Hand-over after the visit to the regional radio network operator

They want an in-line coaxial surge protector for the point where an antenna cable enters a building or cabinet. Lightning on the mast keeps destroying their receivers. They expect to take 3,000 a year.

**Signal.** 50 ohm, 20 to 1000 MHz, VSWR no more than 1.1. Their transmitters give 375 W from 20 to 220 MHz, and 50 W at most above that. No direct current may pass to the radio.

**Surge.** 5 kA, 8/20 µs, led to earth. The radio survives 200 µJ, with the voltage rising at 1 kV/µs. The line must work again afterwards without a visit.

**Connections.** Both cables end in type N plugs, so both ports are type N female to MIL-STD-348. The centre contacts must bear 27 N either way.

**Mounting.** Usually on a tinned copper earth bar, 30 mm wide and 6 mm thick, with 5.5 mm holes for M5 along its centre line. Some units go through a cabinet wall up to 5 mm thick instead, in a 16 mm hole with two flats 13.7 mm apart. There the unit must not turn, the hole must be dust-tight, and earth is a cable lug for M5.

**Room.** Units sit side by side 65 mm apart, so that is the most one may take across the cables. Length between the cables is 90 mm at most. Mass is 280 g at most, because some units hang from the wall.

**Handling.** Fitters lean on the connectors: allow 150 N downwards at the end of either port, with the unit on its bar.

**Environment.** Indoors, unheated, -40 to +50 °C, no rain.

**Price.** They will pay about 90 euro, so we should build it for 40 or less.

---

## What the radio and the surge ask

The transmitter peaks at √(2 × 50 × 375) = 194 V. A broken antenna cable can double that to 387 V, and the surge path must stay off there. Above 387 V it must act fast enough to keep the radio's share under 200 µJ.

The mechanical cases are 150 N down at a port's end and 27 N along a contact.

## Fifty to one in frequency, and no lightning

| Option | At the brief's limits | Result |
|---|---|---|
| Gas tube across the line, nothing else | Fires at about 1,100 V after 1.1 µs; the radio has taken 1,100²/50 × 1.1 µs / 3 = 8.9 mJ. Passes DC | Out |
| Shorted quarter-wave stub | 3.75 m long at 20 MHz, and narrow in band | Out |
| Tube and one series capacitor | VSWR 1.1 at 20 MHz needs 1,670 pF, which stores 1.0 mJ at 1,100 V | Out |
| Tube, then capacitor, coil to earth, capacitor | 300 pF stores 0.18 mJ at 1,100 V | Chosen |

At 20 MHz each 300 pF capacitor is 26.5 ohm. The 480 nH coil should fall to about 460 nH between metal walls, or 58 ohm. The radio then looks like 48 + j1 ohm, a VSWR of 1.05. The capacitors are 2 kV chips.

The tube is a 600 V type. At 20% low it fires at 480 V, above the 387 V; a 350 V tube could fire at 280 V. It is rated for 10 kA, twice the need, and the strap to it is sized to match.

Its 0.75 pF is 212 ohm at 1000 MHz, which alone gives a VSWR of 1.27. Balancing it takes 0.75 pF × 50² = 1.9 nH in series. The contacts therefore end in thin 1.6 mm tails, and a tab on the filter board trims the rest.

The coil carries about 2.7 A at 375 W and 20 MHz. It has 12 bare turns of 0.2 mm wire, spaced at 0.3 mm so that it resonates above the band. Each turn is glued to a narrow ceramic pad, which leads heat to earth.

## Tube and filter beside the axis

Laid end to end, tube, chips and coil take 21.5 mm. With 6.6 mm of tail at each end, 2.3 mm walls and two 28 mm connectors, the unit is 95 mm long and misses the 90 mm. So the tube lies on one side of the axis and the filter, but for its board's tab, on the other, in a cavity of 24 × 20 × 12 mm. The block is 24.6 mm long.

The length limit would allow 34 mm, but each millimetre of block adds 5.4 g. At 34 mm the unit would weigh about 300 g, over the 280 g.

The circuit is soldered in the open on a 1 mm copper plate, then screwed to the cavity's floor. Soldering straight into the brass block would mean heating the whole block.

## A block that opens at the axis

A one-piece tub with a lid puts the tails 7 mm below its rim. Splitting the block in the plane of the axis puts them level with the rim, where an iron reaches them from above. The signal's return current runs along this seam, not across it.

Two screws close the seam. The connectors' 11.9 mm spigots sit in 12 mm recesses and line up the halves; flanges and bracket bridge them.

The 40 euro decides how the block is made. A casting die at, say, 20,000 euro adds 6.70 euro a unit over one year, and seats and 16 threads still need machining. Both halves are milled from brass bar, with one outline. A foot milled in one with the lower half would need bar 55.4 mm wide, not 36.2. A piece of stock angle does that job, on one side only: feet on both sides would make 74.6 mm, over the 65 mm.

## Connectors that stop the contact both ways

The contact is 3.04 mm thick. In the 7 mm air bore that gives 60 × ln(7/3.04) = 50 ohm; in PTFE of 10 mm, 49 ohm. Its collar lies between two insulators, trapped between a step in the shell and the block's wall. The contact doesn't rely on its solder to stay in place. At 27 N the collar presses on the PTFE with 27 / 7.3 mm² = 3.7 MPa.

In a cabinet wall, the panel rests on the flange screws' 2.1 mm heads. This squeezes a 2.6 mm ring by a fifth. A 5 mm panel leaves 18.9 mm of barrel for the panel nut, packed loose, and the plug.

## Pieces and processes

| Piece | Material | Process, and what it asks |
|---|---|---|
| Body and cover halves | Brass C360, nickel | Milled; round pocket corners, square seam edges |
| Shells (2) | Brass C360, nickel | Turned from 25 mm square bar, flats milled; thread relief |
| Insulators (4) | PTFE | Turned; plain sleeves |
| Contacts (2) | Phosphor bronze, silver | Turned, slit, tips closed |
| Earth plate | Copper, tinned | Laser cut; webs at least as wide as the sheet is thick |
| Strap, links (2) | Copper, tinned | Cut from strip, bent once |
| Filter board | FR4 | Etched, routed; copper kept back from the edge |
| Bracket | Aluminium 6061-T6, conductive coat | Sawn from angle, drilled |
| Bolt washer | Stainless 303 | Turned in one set-up |

Tube, capacitors, coil, pad, silicone rings and fasteners are bought. All 16 small screws are M2.5.

## Assembly

1. Reflow tube, strap, board, links, capacitors and pad on the plate. Glue the coil to its pad and solder its leads.
2. Lay the plate in the body half.
3. Press contacts and insulators into the shells; gauge the tips' depth.
4. Screw both connectors to the body half. Their tails centre the plate; tighten its screws.
5. Solder strap and links to the tails with a lower-melting solder.
6. Fit the cover, seam screws first, then the remaining flange screws.
7. Add bracket, ground bolt and panel ring.

## Check against the brief

| Target | Verdict |
|---|---|
| VSWR 1.1, 20 to 1000 MHz | To be tested. 1.05 at 20 MHz; about 1.10 estimated at 1000 MHz, so no margin, and the wider coil pad will add capacitance |
| 375 W; 50 W above 220 MHz | Not met yet. At 20 MHz and +50 °C the coil takes an estimated 6 W and its wire passes 200 °C, which is all that its glue bears |
| No DC to the radio | Met: two capacitors in series |
| 5 kA to earth | To be tested. Tube rated 10 kA; strap and tail are 2.0 mm² each |
| 200 µJ | To be tested. About 155 µJ estimated if the tube fires at 1,100 V; likely missed above about 1,250 V |
| Works again unaided | To be tested. The arc goes out on a quiet line; a transmitter at 375 W may keep it burning until it stops sending. The operator has to tell us whether his transmitters cut out on reflected power; if not, the surge path must change |
| Type N female | Drawn as such: mouth 8.1 mm, shoulder 9.1 mm deep, tip 5.0 mm ahead of it. To be gauged against the standard's limits |
| 27 N on contacts | To be tested. The collar bears with 3.7 MPa, but PTFE that creeps, or shrinks in the cold, lets part of the load into the solder |
| Earth bar, lug | Met: the M5 bolt reaches 14.8 mm below the foot; bar, lock washer and nut take 11.9 mm |
| Cabinet wall | Fit met: flats 13.5 mm in 13.7 mm. Dust-tightness to be tested |
| 90 × 65 mm | Met: 80.6 × 55.4 mm |
| 280 g | Met: about 250 g |
| 150 N at a port | Met: barrel 18 MPa at its relief; flange screws 28 MPa; bracket screws 43 MPa in shear and 18 in tension; ground bolt pulled with 150 × 27.8 / 12.5 = 334 N, which bends the foot with 76 MPa of 276. The leg just above it bears 150 × 19.6 / 37.5 + 150 × 40.3 / 312.5 + 2 = 100 MPa. Even soft, the brass yields at about 124 MPa and the screws' 304 at about 205 |
| -40 to +50 °C, indoors | Not met yet at +50 °C, where the coil runs too hot. To be tested at -40 °C, where the PTFE shrinks by about 0.06 mm between its stops |
| 40 euro | Not costed; quotes at 3,000 a year have to settle it. Served by stock bar and angle, no dies, one outline for both halves, one thread for the small screws |

The hot coil I don't accept. A cooler, thicker winding would resonate near the band's edge, so before release this one needs a wider ceramic pad than the 1 mm drawn, and the board's tab trimmed anew for the added capacitance. Each millimetre of width puts about 0.1 pF more under the coil, and the top of the band has no margin for it. Width and tab therefore have to be worked out together, on a trial unit. The model has neither change yet: it still shows the narrow pad and the old tab. Tests must show wire and glue below 200 °C at 375 W, 20 MHz and +50 °C, and a VSWR within 1.1 all the way up to 1000 MHz.

Two weak spots stay open:
- **Let-through.** The tube's maker must guarantee that it fires below 1,250 V at 1 kV/µs. Otherwise we need another tube, or smaller capacitors with a coil matched anew to hold the VSWR.
- **Top of the band.** It depends on the tube: at 0.85 pF the VSWR would pass 1.1. Our order must cap the tube at 0.75 pF, or the new tab must cover its spread.

One I accept:
- **Seam and flanges.** They have no gaskets, so the unit must stay indoors.

design.py (build123d, millimetres) builds the pieces and their assembly, and ends with product, the parts list, where each made piece names the folder of its shop programs. Its other words: joins: how the copies of a body hold; order: each copy with the way it comes from, and how far; stands: false if it is held, hung or bolted down; mounted: what a wall, door or bench holds; yearly: how many are made in a year; spec: the ratings, loads, sizes and flows of such a product.

FILE: design.py
from math import cos, radians, tan

from build123d import *


# Body and cover: two halves that meet in the plane of the connector axis. The unit is for indoor use, and has no gaskets.
BODY_W, BODY_L, HALF_H = 36.2, 24.6, 12.8
EDGE = 0.15  # broken outer edges; those of the seam stay square, so that it shuts
CAVITY_W, CAVITY_L, CAVITY_R = 24, 20, 3.5
BODY_DEPTH, COVER_DEPTH = 5, 7  # of the cavity in each half
PORT_D = 8  # air line through the wall, which shuts the insulators in
RECESS_D, RECESS_DEPTH, RECESS_CHAMFER = 12, 1.2, 0.25  # takes a shell's spigot, which lines up both halves

# M2.5 screws: one square pattern for both flanges and the bracket; two from below draw the seam shut
SCREW_D, SCREW_PITCH, SCREW_CLEAR = 2.5, 0.45, 2.9
SCREW_SPACING = 18.2
SCREW_L, SEAM_SCREW_L, PLATE_SCREW_L = 6, 12, 5  # none enters more than 4, so that the tap's lead stays free
SEAM_SCREW_X, SEAM_GRIP, COUNTERBORE_D = 14.6, 8, 5.4
SEAM_SCREWS = [(-SEAM_SCREW_X, 0), (SEAM_SCREW_X, 0)]
TAP_DRILL = SCREW_D - SCREW_PITCH
TAP_DEPTH, TAP_DRILL_DEPTH, TAP_CHAMFER = 5.8, 6.5, 0.15
DRILL_POINT = 140

# Shell: type N female to MIL-STD-348, thread 5/8-24 UNEF-2A
FLANGE_W, FLANGE_T, FLANGE_CORNER_D, FLANGE_CHAMFER = 25, 2, 33, 0.3
BARREL_L, BARREL_FLATS = 26, 13.5
SHELL_L = FLANGE_T + BARREL_L
THREAD_D, THREAD_PITCH = 5 / 8 * 25.4, 25.4 / 24
RELIEF_D, RELIEF_W = 14.4, 2
NOSE_D, NOSE_L, NOSE_CHAMFER = 13.4, 1.8, 0.4
THREAD_CHAMFER = (THREAD_D - RELIEF_D) / 2
MOUTH_D, BORE_CHAMFER = 8.1, 0.25
MOUTH_DEPTH = 9.1  # to the shoulder that stops the plug
AIR_D = 7  # 50 ohm round the socket
SPIGOT_D, SPIGOT_L, SPIGOT_CHAMFER = RECESS_D - 0.1, 1, 0.2

# Insulators: two to a port, 50 ohm round the socket's shank. They lie between the shell's step and the floor of the
# body's recess, with the contact's collar between them, so that the contact has a stop both ways.
SEAT_D, INSULATOR_L, INSULATOR_BORE, INSULATOR_CHAMFER = 10, 5, 3, 0.3
SEAT_PRESS = 0.09  # interference of the PTFE
COLLAR_D, COLLAR_L = 4.3, 1.2  # 50 ohm in the air between the insulators
COLLAR_Z = INSULATOR_L - RECESS_DEPTH
SEAT_Z = COLLAR_Z + COLLAR_L + INSULATOR_L

# Centre contact: type N socket to MIL-STD-348, for a pin of 1.60 to 1.68
SOCKET_D, SOCKET_AHEAD = 3.04, 5
SOCKET_TIP = SHELL_L - MOUTH_DEPTH + SOCKET_AHEAD
SOCKET_BORE, SOCKET_DEPTH, SOCKET_LEAD_D, SOCKET_LEAD = 1.75, 9.3, 2.2, 60  # the bore clears the largest pin
SLIT_W, SLIT_L = 0.4, 9  # four fingers
CLOSED_BORE = 1.5  # the tips are closed to this, and press on the pin with 0.8 to 1.4 N each
CONTACT_CHAMFER = 0.2  # leads the insulators on
TAIL_D, TAIL_L = 1.6, 8.9  # round and thin: its inductance balances the gas tube's capacitance

# Circuit. The gas tube leads from the surge contact to earth. A high-pass of 300 pF, 480 nH to earth and 300 pF leads
# on to the protected contact: 20 to 1000 MHz pass, and about 155 microjoules of a surge that fires the tube at 1100 V.
# It is all soldered in the open onto the earth plate, which is then screwed to the cavity's floor.
PLATE_W, PLATE_L, PLATE_T, PLATE_R = CAVITY_W - 1, CAVITY_L - 1, 1, 3
PLATE_SCREWS = [(-8.5, -3), (8, 4)]  # uneven, so that the surge port always lies the same way to the bracket
PLATE_Z = PLATE_T - BODY_DEPTH
WINDOW_W, WINDOW_L, WINDOW_R = 5.2, 14, 1  # keeps the plate's capacitance away from the chips
TUBE_D, TUBE_L, TUBE_X, TUBE_Y = 8, 6, -6, 3.6

# Strap and links stand beside the tails, so that a solder seam takes up any height of tube and board
SOLDER_GAP, LEG_PAST = 0.1, 1  # a leg runs on past the tail's axis
LEG_X = TAIL_D / 2 + SOLDER_GAP
STRAP_W, STRAP_T, STRAP_R, STRAP_FOOT, STRAP_Y = 4, 0.5, 0.5, 6, 5  # carries the 10 kA
STRAP_LEG = PLATE_Z + TUBE_L + STRAP_T + LEG_PAST
LINK_W, LINK_T, LINK_R, LINK_FOOT, LINK_Y = 1.5, 0.2, 0.3, 2.8, 6.5

# Filter board: the line runs beside the axis; a tab at its protected end matches the top of the band
LINE_X, BOARD_W, BOARD_L, BOARD_T = 2.6, 4, 18.4, 1.6
TAB_W, TAB_L, BOARD_R = 11.4, 4, 1
BOARD_Z = PLATE_Z + BOARD_T
LINK_LEG = LEG_PAST - BOARD_Z
CHIP_L, CHIP_W, CHIP_T, CHIP_Y = 4.5, 2, 2, 3.15  # size 1808
COIL_D, COIL_WIRE, COIL_TURNS, COIL_PITCH = 4.5, 0.2, 12, 0.3  # bare and spaced, so that it resonates above the band
COIL_L, COIL_X, COIL_Y = COIL_TURNS * COIL_PITCH, 7.8, -2
PAD_W, PAD_L, PAD_T = 1, 4, 3  # ceramic: it carries each turn and cools it, and is narrow, to add little capacitance

# Bracket, with its M5 ground bolt
BRACKET_H, BRACKET_FOOT, BRACKET_W, BRACKET_T = 29.5, 19.2, 25, 3
BRACKET_DROP = HALF_H + BRACKET_T  # from the axis to the foot's underside
BRACKET_EDGE, BRACKET_ROOT = 0.25, 0.5
SPOT_DEPTH = 0.75  # the screw heads are sunk, for 1.5 d of thread
BOLT_D, BOLT_L, BOLT_CLEAR, BOLT_FLATS, BOLT_OUT = 5, 20, 5.3, 8, 11.5
WASHER_D, WASHER_T, WASHER_R = 10, 1, 0.4
BOSS_D, BOSS_L = 7.4, 1.2  # the washer's boss bears on the foot, metal to metal; the ring round it only seals
RING_BORE, RING_CORD = 7, 1.5
BOLT_LOCK_T = 1.2
BOLT_HEAD_Z = BRACKET_T + BOSS_L + WASHER_T
AXIS_Z = BOLT_L - BOLT_HEAD_Z + BRACKET_DROP

# Panel seal, a ring of 14 stretched over the surge barrel as it is shipped. Under a panel it drops into the thread's
# relief, clear of the screw heads, and is squeezed by a fifth. The panel nut and its washer are packed apart.
SEAL_BORE, SEAL_CORD, SEAL_Z = 15.5, 2.6, 6.6

BASE = (Align.CENTER, Align.CENTER, Align.MIN)
TOP = (Align.CENTER, Align.CENTER, Align.MAX)


def point_length(d):
    """Height of the cone that a drill leaves."""
    return d / 2 / tan(radians(DRILL_POINT / 2))


def turned(*outline):
    """Half section (radius, z) of a round piece."""
    with BuildSketch(Plane.XZ) as section:
        Polygon(*outline, align=None)
    return section.sketch


def make_tapped_hole():
    with BuildPart() as hole:
        revolve(turned((0, 0), (SCREW_D / 2 + TAP_CHAMFER, 0), (SCREW_D / 2, TAP_CHAMFER), (SCREW_D / 2, TAP_DEPTH),
                       (TAP_DRILL / 2, TAP_DEPTH), (TAP_DRILL / 2, TAP_DRILL_DEPTH),
                       (0, TAP_DRILL_DEPTH + point_length(TAP_DRILL))))
    return hole.part


def make_half(depth, tapped):
    """What both halves share. The seam lies on z = 0; tapped lists the holes that go down from its side."""
    offset, tapped_hole = SCREW_SPACING / 2, make_tapped_hole()
    flange_seats = [Plane((0, end * BODY_L / 2, 0), z_dir=(0, -end, 0)) for end in (-1, 1)]
    screw_seats = [Plane((s * offset, end * BODY_L / 2, -offset), z_dir=(0, -end, 0)) for end in (-1, 1) for s in (-1, 1)]
    screw_seats += [Plane((-BODY_W / 2, s * offset, -offset), z_dir=(1, 0, 0)) for s in (-1, 1)]
    screw_seats += [Plane(at, z_dir=(0, 0, -1)) for at in tapped]
    with BuildPart() as recess:
        revolve(turned((0, 0), (RECESS_D / 2 + RECESS_CHAMFER, 0), (RECESS_D / 2, RECESS_CHAMFER),
                       (RECESS_D / 2, RECESS_DEPTH), (0, RECESS_DEPTH)))
    with BuildPart() as half:
        Box(BODY_W, BODY_L, HALF_H, align=TOP)
        chamfer(half.edges().group_by(Axis.Z)[0], EDGE)
        with BuildSketch():
            RectangleRounded(CAVITY_W, CAVITY_L, CAVITY_R)
        extrude(amount=-depth, mode=Mode.SUBTRACT)
        Cylinder(PORT_D / 2, BODY_L, rotation=(90, 0, 0), mode=Mode.SUBTRACT)
        with Locations(*flange_seats):
            add(recess.part, mode=Mode.SUBTRACT)
        with Locations(*screw_seats):
            add(tapped_hole, mode=Mode.SUBTRACT)
    return half.part


def make_body_half():
    blank = make_half(BODY_DEPTH, [(x, y, -BODY_DEPTH) for x, y in PLATE_SCREWS])
    with BuildPart() as half:
        add(blank)
        with Locations(*[Plane((x, y, -HALF_H), z_dir=(0, 0, -1)) for x, y in SEAM_SCREWS]):
            CounterBoreHole(SCREW_CLEAR / 2, COUNTERBORE_D / 2, HALF_H - SEAM_GRIP)
    return half.part


def make_cover_half():
    return make_half(COVER_DEPTH, [(x, y, 0) for x, y in SEAM_SCREWS])


def make_shell():
    shoulder, thread_end, thread_start = SHELL_L - MOUTH_DEPTH, SHELL_L - NOSE_L, FLANGE_T + RELIEF_W
    with BuildPart() as shell:
        revolve(turned((NOSE_D / 2 - NOSE_CHAMFER, SHELL_L), (NOSE_D / 2, SHELL_L - NOSE_CHAMFER), (NOSE_D / 2, thread_end),
                       # thread and its relief
                       (RELIEF_D / 2, thread_end), (THREAD_D / 2, thread_end - THREAD_CHAMFER),
                       (THREAD_D / 2, thread_start), (RELIEF_D / 2, thread_start), (RELIEF_D / 2, FLANGE_T),
                       # flange
                       (FLANGE_CORNER_D / 2 - FLANGE_CHAMFER, FLANGE_T), (FLANGE_CORNER_D / 2, FLANGE_T - FLANGE_CHAMFER),
                       (FLANGE_CORNER_D / 2, 0),
                       # spigot
                       (SPIGOT_D / 2, 0), (SPIGOT_D / 2, SPIGOT_CHAMFER - SPIGOT_L), (SPIGOT_D / 2 - SPIGOT_CHAMFER, -SPIGOT_L),
                       # insulator seat, air line and mouth
                       (SEAT_D / 2 + BORE_CHAMFER, -SPIGOT_L), (SEAT_D / 2, BORE_CHAMFER - SPIGOT_L), (SEAT_D / 2, SEAT_Z),
                       (AIR_D / 2, SEAT_Z), (AIR_D / 2, shoulder), (MOUTH_D / 2, shoulder),
                       (MOUTH_D / 2, SHELL_L - BORE_CHAMFER), (MOUTH_D / 2 + BORE_CHAMFER, SHELL_L)))
        Box(FLANGE_W, FLANGE_W, 2 * SHELL_L, mode=Mode.INTERSECT)
        with BuildSketch(Plane.XY.offset(FLANGE_T)):
            Rectangle(FLANGE_W, FLANGE_W)
            Rectangle(FLANGE_W, BARREL_FLATS, mode=Mode.SUBTRACT)
        extrude(amount=BARREL_L, mode=Mode.SUBTRACT)
        with GridLocations(SCREW_SPACING, SCREW_SPACING, 2, 2):
            Hole(SCREW_CLEAR / 2)
    return shell.part


def make_insulator():
    with BuildPart() as insulator:
        Cylinder((SEAT_D + SEAT_PRESS) / 2, INSULATOR_L, align=BASE)
        chamfer(insulator.edges().sort_by(Axis.Z)[-1], INSULATOR_CHAMFER)
        Hole(INSULATOR_BORE / 2)
    return insulator.part


def make_contact(mouth=CLOSED_BORE):
    """Turned with a straight bore and slit; then the four tips are closed in to the mouth."""
    root, floor, hub = SOCKET_TIP - SLIT_L, SOCKET_TIP - SOCKET_DEPTH, -RECESS_DEPTH
    closed = (SOCKET_BORE - mouth) / 2
    tip_r, lead_r = SOCKET_D / 2 - closed, SOCKET_LEAD_D / 2 - closed
    with BuildPart() as contact:
        revolve(turned((0, -TAIL_L), (TAIL_D / 2 - CONTACT_CHAMFER, -TAIL_L), (TAIL_D / 2, CONTACT_CHAMFER - TAIL_L),
                       (TAIL_D / 2, hub), (SOCKET_D / 2 - CONTACT_CHAMFER, hub), (SOCKET_D / 2, hub + CONTACT_CHAMFER),
                       # collar
                       (SOCKET_D / 2, COLLAR_Z), (COLLAR_D / 2, COLLAR_Z), (COLLAR_D / 2, COLLAR_Z + COLLAR_L),
                       (SOCKET_D / 2, COLLAR_Z + COLLAR_L),
                       # shank, and the bore's floor
                       (SOCKET_D / 2, root), (SOCKET_BORE / 2, root), (SOCKET_BORE / 2, floor),
                       (0, floor - point_length(SOCKET_BORE))))
        with BuildSketch(Plane.XY.offset(root), mode=Mode.PRIVATE) as fingers:
            Circle(SOCKET_D / 2)
            Circle(SOCKET_BORE / 2, mode=Mode.SUBTRACT)
            Rectangle(2 * SOCKET_D, SLIT_W, mode=Mode.SUBTRACT)
            Rectangle(SLIT_W, 2 * SOCKET_D, mode=Mode.SUBTRACT)
        for finger in fingers.sketch.faces():
            lean = Vector(0, 0, SLIT_L) - Vector(finger.center().X, finger.center().Y).normalized() * closed
            extrude(finger, lean.length, dir=lean)
        revolve(turned((0, SOCKET_TIP), (lead_r, SOCKET_TIP), (0, SOCKET_TIP - lead_r / tan(radians(SOCKET_LEAD / 2)))), mode=Mode.SUBTRACT)
        revolve(turned((tip_r - CONTACT_CHAMFER, SOCKET_TIP), (tip_r + 1, SOCKET_TIP), (tip_r + 1, SOCKET_TIP - CONTACT_CHAMFER - 1)),
                mode=Mode.SUBTRACT)
    return contact.part


def make_earth_plate():
    with BuildPart() as plate:
        with BuildSketch():
            RectangleRounded(PLATE_W, PLATE_L, PLATE_R)
            with Locations((LINE_X, 0)):
                RectangleRounded(WINDOW_W, WINDOW_L, WINDOW_R, mode=Mode.SUBTRACT)
            with Locations(*PLATE_SCREWS):
                Circle(SCREW_CLEAR / 2, mode=Mode.SUBTRACT)
        extrude(amount=PLATE_T)
    return plate.part


def make_board():
    """The line runs along y through the origin."""
    with BuildPart() as board:
        with BuildSketch() as outline:
            Rectangle(BOARD_W, BOARD_L)
            with Locations((BOARD_W / 2, -BOARD_L / 2)):
                Rectangle(TAB_W, TAB_L, align=(Align.MAX, Align.MIN))
            fillet(outline.vertices(), BOARD_R)
        extrude(amount=BOARD_T)
    return board.part


def make_angle(foot, leg, width, thickness, radius):
    """An L of strip with its heel on the y axis: the foot points to +x, the leg to +z."""
    middle = thickness / 2
    with BuildPart() as angle:
        with BuildSketch(Plane.XZ):
            with BuildLine():
                FilletPolyline((foot, middle), (middle, middle), (middle, leg), radius=radius + middle)
            trace(line_width=thickness)
        extrude(amount=width / 2, both=True)
    return angle.part


def make_link():
    return make_angle(LINK_FOOT, LINK_LEG, LINK_W, LINK_T, LINK_R)


def make_strap():
    return make_angle(STRAP_FOOT, STRAP_LEG, STRAP_W, STRAP_T, STRAP_R)


def make_bracket():
    """The origin lies on the heel; the foot points to +x."""
    with BuildPart() as bracket:
        with BuildSketch(Plane.XZ) as section:
            Rectangle(BRACKET_T, BRACKET_H, align=Align.MIN)
            Rectangle(BRACKET_FOOT, BRACKET_T, align=Align.MIN)
            fillet(section.vertices().sort_by_distance((BRACKET_T, BRACKET_T))[0], BRACKET_ROOT)
        extrude(amount=BRACKET_W / 2, both=True)
        chamfer(bracket.edges().filter_by(Plane.XZ), BRACKET_EDGE)
        with Locations(Plane.YZ.shift_origin((0, 0, BRACKET_DROP)).offset(BRACKET_T)), GridLocations(SCREW_SPACING, SCREW_SPACING, 2, 2):
            CounterBoreHole(SCREW_CLEAR / 2, COUNTERBORE_D / 2, SPOT_DEPTH)
        with Locations((BOLT_OUT, 0, BRACKET_T)):
            Hole(BOLT_CLEAR / 2)
    return bracket.part


def make_bolt_washer():
    """The boss stands on z = 0."""
    with BuildPart() as washer:
        Cylinder(BOSS_D / 2, BOSS_L, align=BASE)
        with Locations((0, 0, BOSS_L)):
            Cylinder(WASHER_D / 2, WASHER_T, align=BASE)
        fillet(washer.edges().sort_by(Axis.Z)[-1], WASHER_R)
        Hole(BOLT_CLEAR / 2)
    return washer.part


def make_gas_tube():
    electrode, ceramic_d = 0.9, 7.6
    with BuildPart() as tube:
        Cylinder(ceramic_d / 2, TUBE_L, align=BASE)
        with Locations((0, 0, 0), (0, 0, TUBE_L - electrode)):
            Cylinder(TUBE_D / 2, electrode, align=BASE)
    return tube.part


def make_capacitor():
    terminal, plating = 0.6, 0.03
    with BuildPart() as chip:
        Box(CHIP_W - 2 * plating, CHIP_L, CHIP_T - 2 * plating)
        with GridLocations(0, CHIP_L - terminal, 1, 2):
            Box(CHIP_W, terminal, CHIP_T)
    return chip.part


def make_coil():
    """The winding as a plain ring along -y, over the plate at z = 0. One lead runs to the line, the other to the plate."""
    r, half, drop, foot = COIL_WIRE / 2, COIL_PITCH / 2, 0.7, 2.5
    low, far = PAD_T + half, -COIL_L - drop
    with BuildPart() as coil:
        with BuildSketch(Plane.XZ), Locations((0, low + COIL_D / 2)):
            Circle(COIL_D / 2 + half)
            Circle(COIL_D / 2 - half, mode=Mode.SUBTRACT)
        extrude(amount=COIL_L)
        for points in ([(0, -half, low), (0, drop, low), (LINE_X + BOARD_W / 2 - COIL_X, -COIL_Y, BOARD_T + r), (LINE_X - COIL_X, -COIL_Y, BOARD_T + r)],
                       [(0, half - COIL_L, low), (0, far, low), (0, far, r), (0, far - foot, r)]):
            with BuildLine() as lead:
                FilletPolyline(*points, radius=2 * COIL_WIRE)
            with BuildSketch(Plane(points[0], z_dir=lead.line % 0)):
                Circle(r)
            sweep()
    return coil.part


def make_coil_pad():
    with BuildPart() as pad:
        Box(PAD_W, PAD_L, PAD_T, align=BASE)
    return pad.part


def make_screw(length):
    head_d, head_h, crown_r, recess_d, recess_depth, wing = 5, 2.1, 1.1, 3.3, 1.5, 0.7
    with BuildPart() as screw:
        Cylinder(head_d / 2, head_h, align=BASE)
        fillet(screw.edges().sort_by(Axis.Z)[-1], crown_r)
        Cylinder(SCREW_D / 2, length, align=TOP)
        chamfer(screw.edges().sort_by(Axis.Z)[0], 0.3)
        for plane in (Plane.XZ, Plane.YZ):
            with BuildSketch(plane), Locations((0, head_h)):
                Trapezoid(recess_d, recess_depth, 55, rotation=180, align=(Align.CENTER, Align.MIN))
            extrude(amount=wing / 2, both=True, mode=Mode.SUBTRACT)
        with Locations((0, 0, head_h)):
            Cone(wing / 2, recess_d / 3, recess_depth, align=TOP, mode=Mode.SUBTRACT)
    return screw.part


def make_hexagon(height):
    """Head or nut of M5, chamfered at both ends."""
    r, corner, drop = BOLT_FLATS / 2 - 0.1, BOLT_FLATS / 2 / cos(radians(30)) + 0.1, 0.5
    with BuildPart() as hexagon:
        with BuildSketch():
            RegularPolygon(BOLT_FLATS / 2, 6, major_radius=False)
        extrude(amount=height)
        revolve(turned((0, 0), (r, 0), (corner, drop), (corner, height - drop), (r, height), (0, height)), mode=Mode.INTERSECT)
    return hexagon.part


def make_bolt():
    head = make_hexagon(3.5)
    with BuildPart() as bolt:
        add(head)
        Cylinder(BOLT_D / 2, BOLT_L, align=TOP)
        chamfer(bolt.edges().sort_by(Axis.Z)[0], 0.6)
    return bolt.part


def make_nut():
    blank = make_hexagon(4.7)
    with BuildPart() as nut:
        add(blank)
        Hole(BOLT_D / 2)
    return nut.part


def make_lock_washer():
    bore, outside, split = 5.1, 9.2, 0.5
    with BuildPart() as washer:
        with BuildSketch():
            Circle(outside / 2)
            Circle(bore / 2, mode=Mode.SUBTRACT)
            Rectangle(outside, split, align=(Align.MIN, Align.CENTER), mode=Mode.SUBTRACT)
        extrude(amount=BOLT_LOCK_T)
    return washer.part


def make_o_ring(bore, cord):
    with BuildPart() as ring:
        Torus((bore + cord) / 2, cord / 2)
    return ring.part

if __name__ == "__main__":
    shell, insulator, contact, link, chip = make_shell(), make_insulator(), make_contact(), make_link(), make_capacitor()
    screw, seam_screw, plate_screw = make_screw(SCREW_L), make_screw(SEAM_SCREW_L), make_screw(PLATE_SCREW_L)

    centre = Pos(0, 0, AXIS_Z)
    on_plate, on_board = centre * Pos(0, 0, PLATE_Z), centre * Pos(0, 0, BOARD_Z)
    ports = [centre * Rot(0, 0, a) * Pos(0, -BODY_L / 2, 0) * Rot(90, 0, 0) for a in (0, 180)]  # protected, surge
    pattern = [Pos(u * SCREW_SPACING / 2, v * SCREW_SPACING / 2) for v in (-1, 1) for u in (-1, 1)]
    bracket_seat = centre * Pos(SPOT_DEPTH - BODY_W / 2 - BRACKET_T, 0, 0) * Rot(0, 0, -90) * Rot(90, 0, 0)
    heel = centre * Pos(-BODY_W / 2, 0, -BRACKET_DROP) * Rot(0, 0, 180)
    bolt_hole = heel * Pos(BOLT_OUT, 0, 0)

    assembly = Compound(children=[
        centre * make_body_half(),  # Body half-1
        centre * Rot(180, 0, 0) * make_cover_half(),  # Cover half-1
        *[centre * Pos(x, y, -SEAM_GRIP) * Rot(180, 0, 0) * seam_screw for x, y in SEAM_SCREWS],  # Seam screw
        *[port * shell for port in ports],  # Shell
        *[port * Pos(0, 0, z) * insulator for port in ports for z in (COLLAR_Z + COLLAR_L, -RECESS_DEPTH)],  # Insulator
        *[port * contact for port in ports],  # Contact
        centre * Pos(0, 0, -BODY_DEPTH) * make_earth_plate(),  # Earth plate-1
        *[on_plate * Pos(x, y) * plate_screw for x, y in PLATE_SCREWS],  # Plate screw
        on_plate * Pos(TUBE_X, TUBE_Y) * make_gas_tube(),  # Gas tube-1
        on_plate * Pos(-LEG_X, STRAP_Y, TUBE_L + STRAP_T) * Rot(0, 180, 0) * make_strap(),  # Strap-1
        on_plate * Pos(LINE_X, 0) * make_board(),  # Board-1
        *[on_board * Pos(LEG_X, end * LINK_Y) * link for end in (-1, 1)],  # Link
        *[on_board * Pos(LINE_X, end * CHIP_Y, CHIP_T / 2) * chip for end in (-1, 1)],  # Capacitor
        on_plate * Pos(COIL_X, COIL_Y) * make_coil(),  # Coil-1
        on_plate * Pos(COIL_X, COIL_Y - COIL_L / 2) * make_coil_pad(),  # Coil pad-1
        *[port * hole * Pos(0, 0, FLANGE_T) * screw for port in ports for hole in pattern],  # Flange screw
        heel * make_bracket(),  # Bracket-1
        *[bracket_seat * hole * screw for hole in pattern],  # Bracket screw
        bolt_hole * Pos(0, 0, BRACKET_T + BOSS_L / 2) * make_o_ring(RING_BORE, RING_CORD),  # Bolt ring-1
        bolt_hole * Pos(0, 0, BRACKET_T) * make_bolt_washer(),  # Bolt washer-1
        bolt_hole * Pos(0, 0, BOLT_HEAD_Z) * Rot(0, 0, -5) * make_bolt(),  # Ground bolt-1
        bolt_hole * Pos(0, 0, -BOLT_LOCK_T) * make_lock_washer(),  # Ground lock washer-1
        bolt_hole * Pos(0, 0, -BOLT_LOCK_T) * Rot(180, 0, 0) * make_nut(),  # Ground nut-1
        ports[1] * Pos(0, 0, SEAL_Z) * make_o_ring(SEAL_BORE, SEAL_CORD),  # Panel seal-1
    ])

N_THREAD = {"male": True, "d": THREAD_D, "pitch": THREAD_PITCH,
            "from": [0, 0, SHELL_L - NOSE_L], "to": [0, 0, FLANGE_T + RELIEF_W]}
UP, DOWN, FRONT, BACK, LEFT = [0, 0, 1], [0, 0, -1], [0, -1, 0], [0, 1, 0], [-1, 0, 0]

product = {
    "name": "Coaxial surge protector",
    "yearly": 3000,
    "pieces": {
        "Body half": {"folder": "body_half", "material": "brass C360", "finish": "nickel"},
        "Cover half": {"folder": "cover_half", "material": "brass C360", "finish": "nickel"},
        "Shell": {"folder": "shell", "material": "brass C360", "finish": "nickel", "threads": [N_THREAD]},
        "Insulator": {"folder": "insulator", "material": "PTFE", "finish": "white plastic"},
        "Contact": {"folder": "contact", "material": "phosphor bronze", "finish": "silver"},
        "Earth plate": {"folder": "earth_plate", "material": "copper", "finish": "tin"},
        "Strap": {"folder": "strap", "material": "copper", "finish": "tin"},
        "Link": {"folder": "link", "material": "copper", "finish": "tin"},
        "Board": {"folder": "board", "material": "FR4", "finish": "green plastic"},
        "Bracket": {"folder": "bracket", "material": "aluminium 6061-T6", "finish": "aluminium"},
        "Bolt washer": {"folder": "bolt_washer", "material": "stainless steel 303", "finish": "stainless steel"},
        "Gas tube": {"bought": "gas discharge tube 8 x 6, 600 V 10 kA, 0.75 pF, tinned copper electrodes", "finish": "tin", "grams": 1.5},
        "Capacitor": {"bought": "chip capacitor 1808 NP0 high Q, 300 pF 2% 2 kV, tinned terminals", "finish": "#c9a877 paint", "grams": 0.1},
        "Coil": {"bought": "air-core RF inductor 480 nH 2%, 12 spaced turns of bare 0.2 silver-plated copper wire", "finish": "silver", "grams": 0.05},
        "Coil pad": {"bought": "ceramic thermal standoff 1 x 4 x 3, AlN, 170 W/mK, solderable foot", "material": "ceramic",
                     "finish": "light grey paint", "grams": 0.04},
        # the M2.5 screws carry a locking patch against vibration
        "Flange screw": {"bought": f"ISO7045 M2.5x{SCREW_L}", "material": "stainless steel 304", "finish": "stainless steel"},
        "Bracket screw": {"bought": f"ISO7045 M2.5x{SCREW_L}", "material": "stainless steel 304", "finish": "stainless steel"},
        "Seam screw": {"bought": f"ISO7045 M2.5x{SEAM_SCREW_L}", "material": "stainless steel 304", "finish": "stainless steel"},
        "Plate screw": {"bought": f"ISO7045 M2.5x{PLATE_SCREW_L}", "material": "stainless steel 304", "finish": "stainless steel"},
        "Ground bolt": {"bought": "ISO4017 M5x20", "material": "stainless steel 304", "finish": "stainless steel"},
        "Ground lock washer": {"bought": "split lock washer DIN 127 M5", "material": "stainless steel 304", "finish": "stainless steel"},
        "Ground nut": {"bought": "ISO4032 M5", "material": "stainless steel 304", "finish": "stainless steel"},
        "Bolt ring": {"bought": "ORING 7x1.5", "material": "silicone", "finish": "#b5382a rubber"},
        "Panel seal": {"bought": "ORING 14x2.6", "material": "silicone", "finish": "#e0503a rubber"},
    },
    "joins": [
        *[[f"Insulator-{n}", f"{piece}-{port}", "press"] for piece in ("Contact", "Shell") for n, port in ((1, 1), (2, 1), (3, 2), (4, 2))],
        # SnSb5 solder, reflowed on the earth plate
        ["Gas tube-1", "Earth plate-1", "solder"], ["Gas tube-1", "Strap-1", "solder"], ["Board-1", "Earth plate-1", "solder"],
        ["Coil pad-1", "Earth plate-1", "solder"],
        *[[copy, "Board-1", "solder"] for copy in ("Link-1", "Link-2", "Capacitor-1", "Capacitor-2")],
        # SnAgCu solder, which melts lower, by iron
        ["Coil-1", "Board-1", "solder"], ["Coil-1", "Earth plate-1", "solder"],
        ["Strap-1", "Contact-2", "solder"], ["Link-2", "Contact-2", "solder"], ["Link-1", "Contact-1", "solder"],
        ["Coil-1", "Coil pad-1", "glue"],  # a bead of heat-conducting silicone adhesive, 3 W/mK, for 200 C, as wide as the pad
        ["Panel seal-1", "Shell-2", "press"],  # stretched by a tenth, it grips the barrel
    ],
    "order": [
        {"group": "circuit", "steps": [
            {"put": ["Earth plate-1"]},
            {"put": ["Gas tube-1", "Board-1"], "from": UP, "travel": 10},
            {"put": ["Strap-1", "Link-1", "Link-2", "Capacitor-1", "Capacitor-2"], "from": UP, "travel": 10},
            {"put": ["Coil pad-1"], "from": UP, "travel": 10},
            {"put": ["Coil-1"], "from": UP, "travel": 10}]},
        {"put": ["Body half-1"]},
        {"put": ["@circuit"], "from": UP, "travel": 15},
        {"group": "protected port", "steps": [
            {"put": ["Contact-1"]},
            {"put": ["Insulator-1"], "from": FRONT, "travel": 22},
            {"put": ["Insulator-2"], "from": BACK, "travel": 16},
            {"put": ["Shell-1"], "from": FRONT, "travel": 30}]},
        {"put": ["@protected port"], "from": FRONT, "travel": 15},
        {"group": "surge port", "steps": [
            {"put": ["Contact-2"]},
            {"put": ["Insulator-3"], "from": BACK, "travel": 22},
            {"put": ["Insulator-4"], "from": FRONT, "travel": 16},
            {"put": ["Shell-2"], "from": BACK, "travel": 30}]},
        {"put": ["@surge port"], "from": BACK, "travel": 15},
        {"put": ["Flange screw-1", "Flange screw-2"], "from": FRONT, "travel": 35},
        {"put": ["Flange screw-5", "Flange screw-6"], "from": BACK, "travel": 35},
        {"put": ["Plate screw-1", "Plate screw-2"], "from": UP, "travel": 25},  # once the tails have centred the plate
        {"put": ["Cover half-1"], "from": UP, "travel": 20},
        {"put": ["Seam screw-1", "Seam screw-2"], "from": DOWN, "travel": 20},
        {"put": ["Flange screw-3", "Flange screw-4"], "from": FRONT, "travel": 35},
        {"put": ["Flange screw-7", "Flange screw-8"], "from": BACK, "travel": 35},
        {"put": ["Bracket-1"], "from": LEFT, "travel": 15},
        {"put": [f"Bracket screw-{n}" for n in (1, 2, 3, 4)], "from": LEFT, "travel": 25},
        {"group": "ground bolt", "steps": [
            {"put": ["Ground bolt-1"]},
            {"put": ["Bolt washer-1"], "from": DOWN, "travel": 22},
            {"put": ["Bolt ring-1"], "from": DOWN, "travel": 22}]},
        {"put": ["@ground bolt"], "from": UP, "travel": 50},
        {"put": ["Ground lock washer-1"], "from": DOWN, "travel": 18},
        {"put": ["Ground nut-1"], "from": DOWN, "travel": 18},
        {"put": ["Panel seal-1"], "from": BACK, "travel": 25},
    ],
    "stands": False,
    "mounted": ["Bracket-1"],  # bolted to an earth bar
    "spec": {"size": [55.4, 80.6, None], "grams": 250, "mates": [["Shell-1", "5/8-24"], ["Shell-2", "5/8-24"]],
             "loads": [{"on": "Cover half-1", "newtons": 150, "way": DOWN},  # a hand on the block, or on a barrel
                       {"on": "Shell-1", "newtons": 150, "way": DOWN, "at": [0, -BODY_L / 2 - SHELL_L, AXIS_Z]},
                       {"on": "Contact-1", "newtons": 27, "way": FRONT},  # the pull that a captive type N contact bears
                       {"on": "Contact-2", "newtons": 27, "way": BACK}]},
}
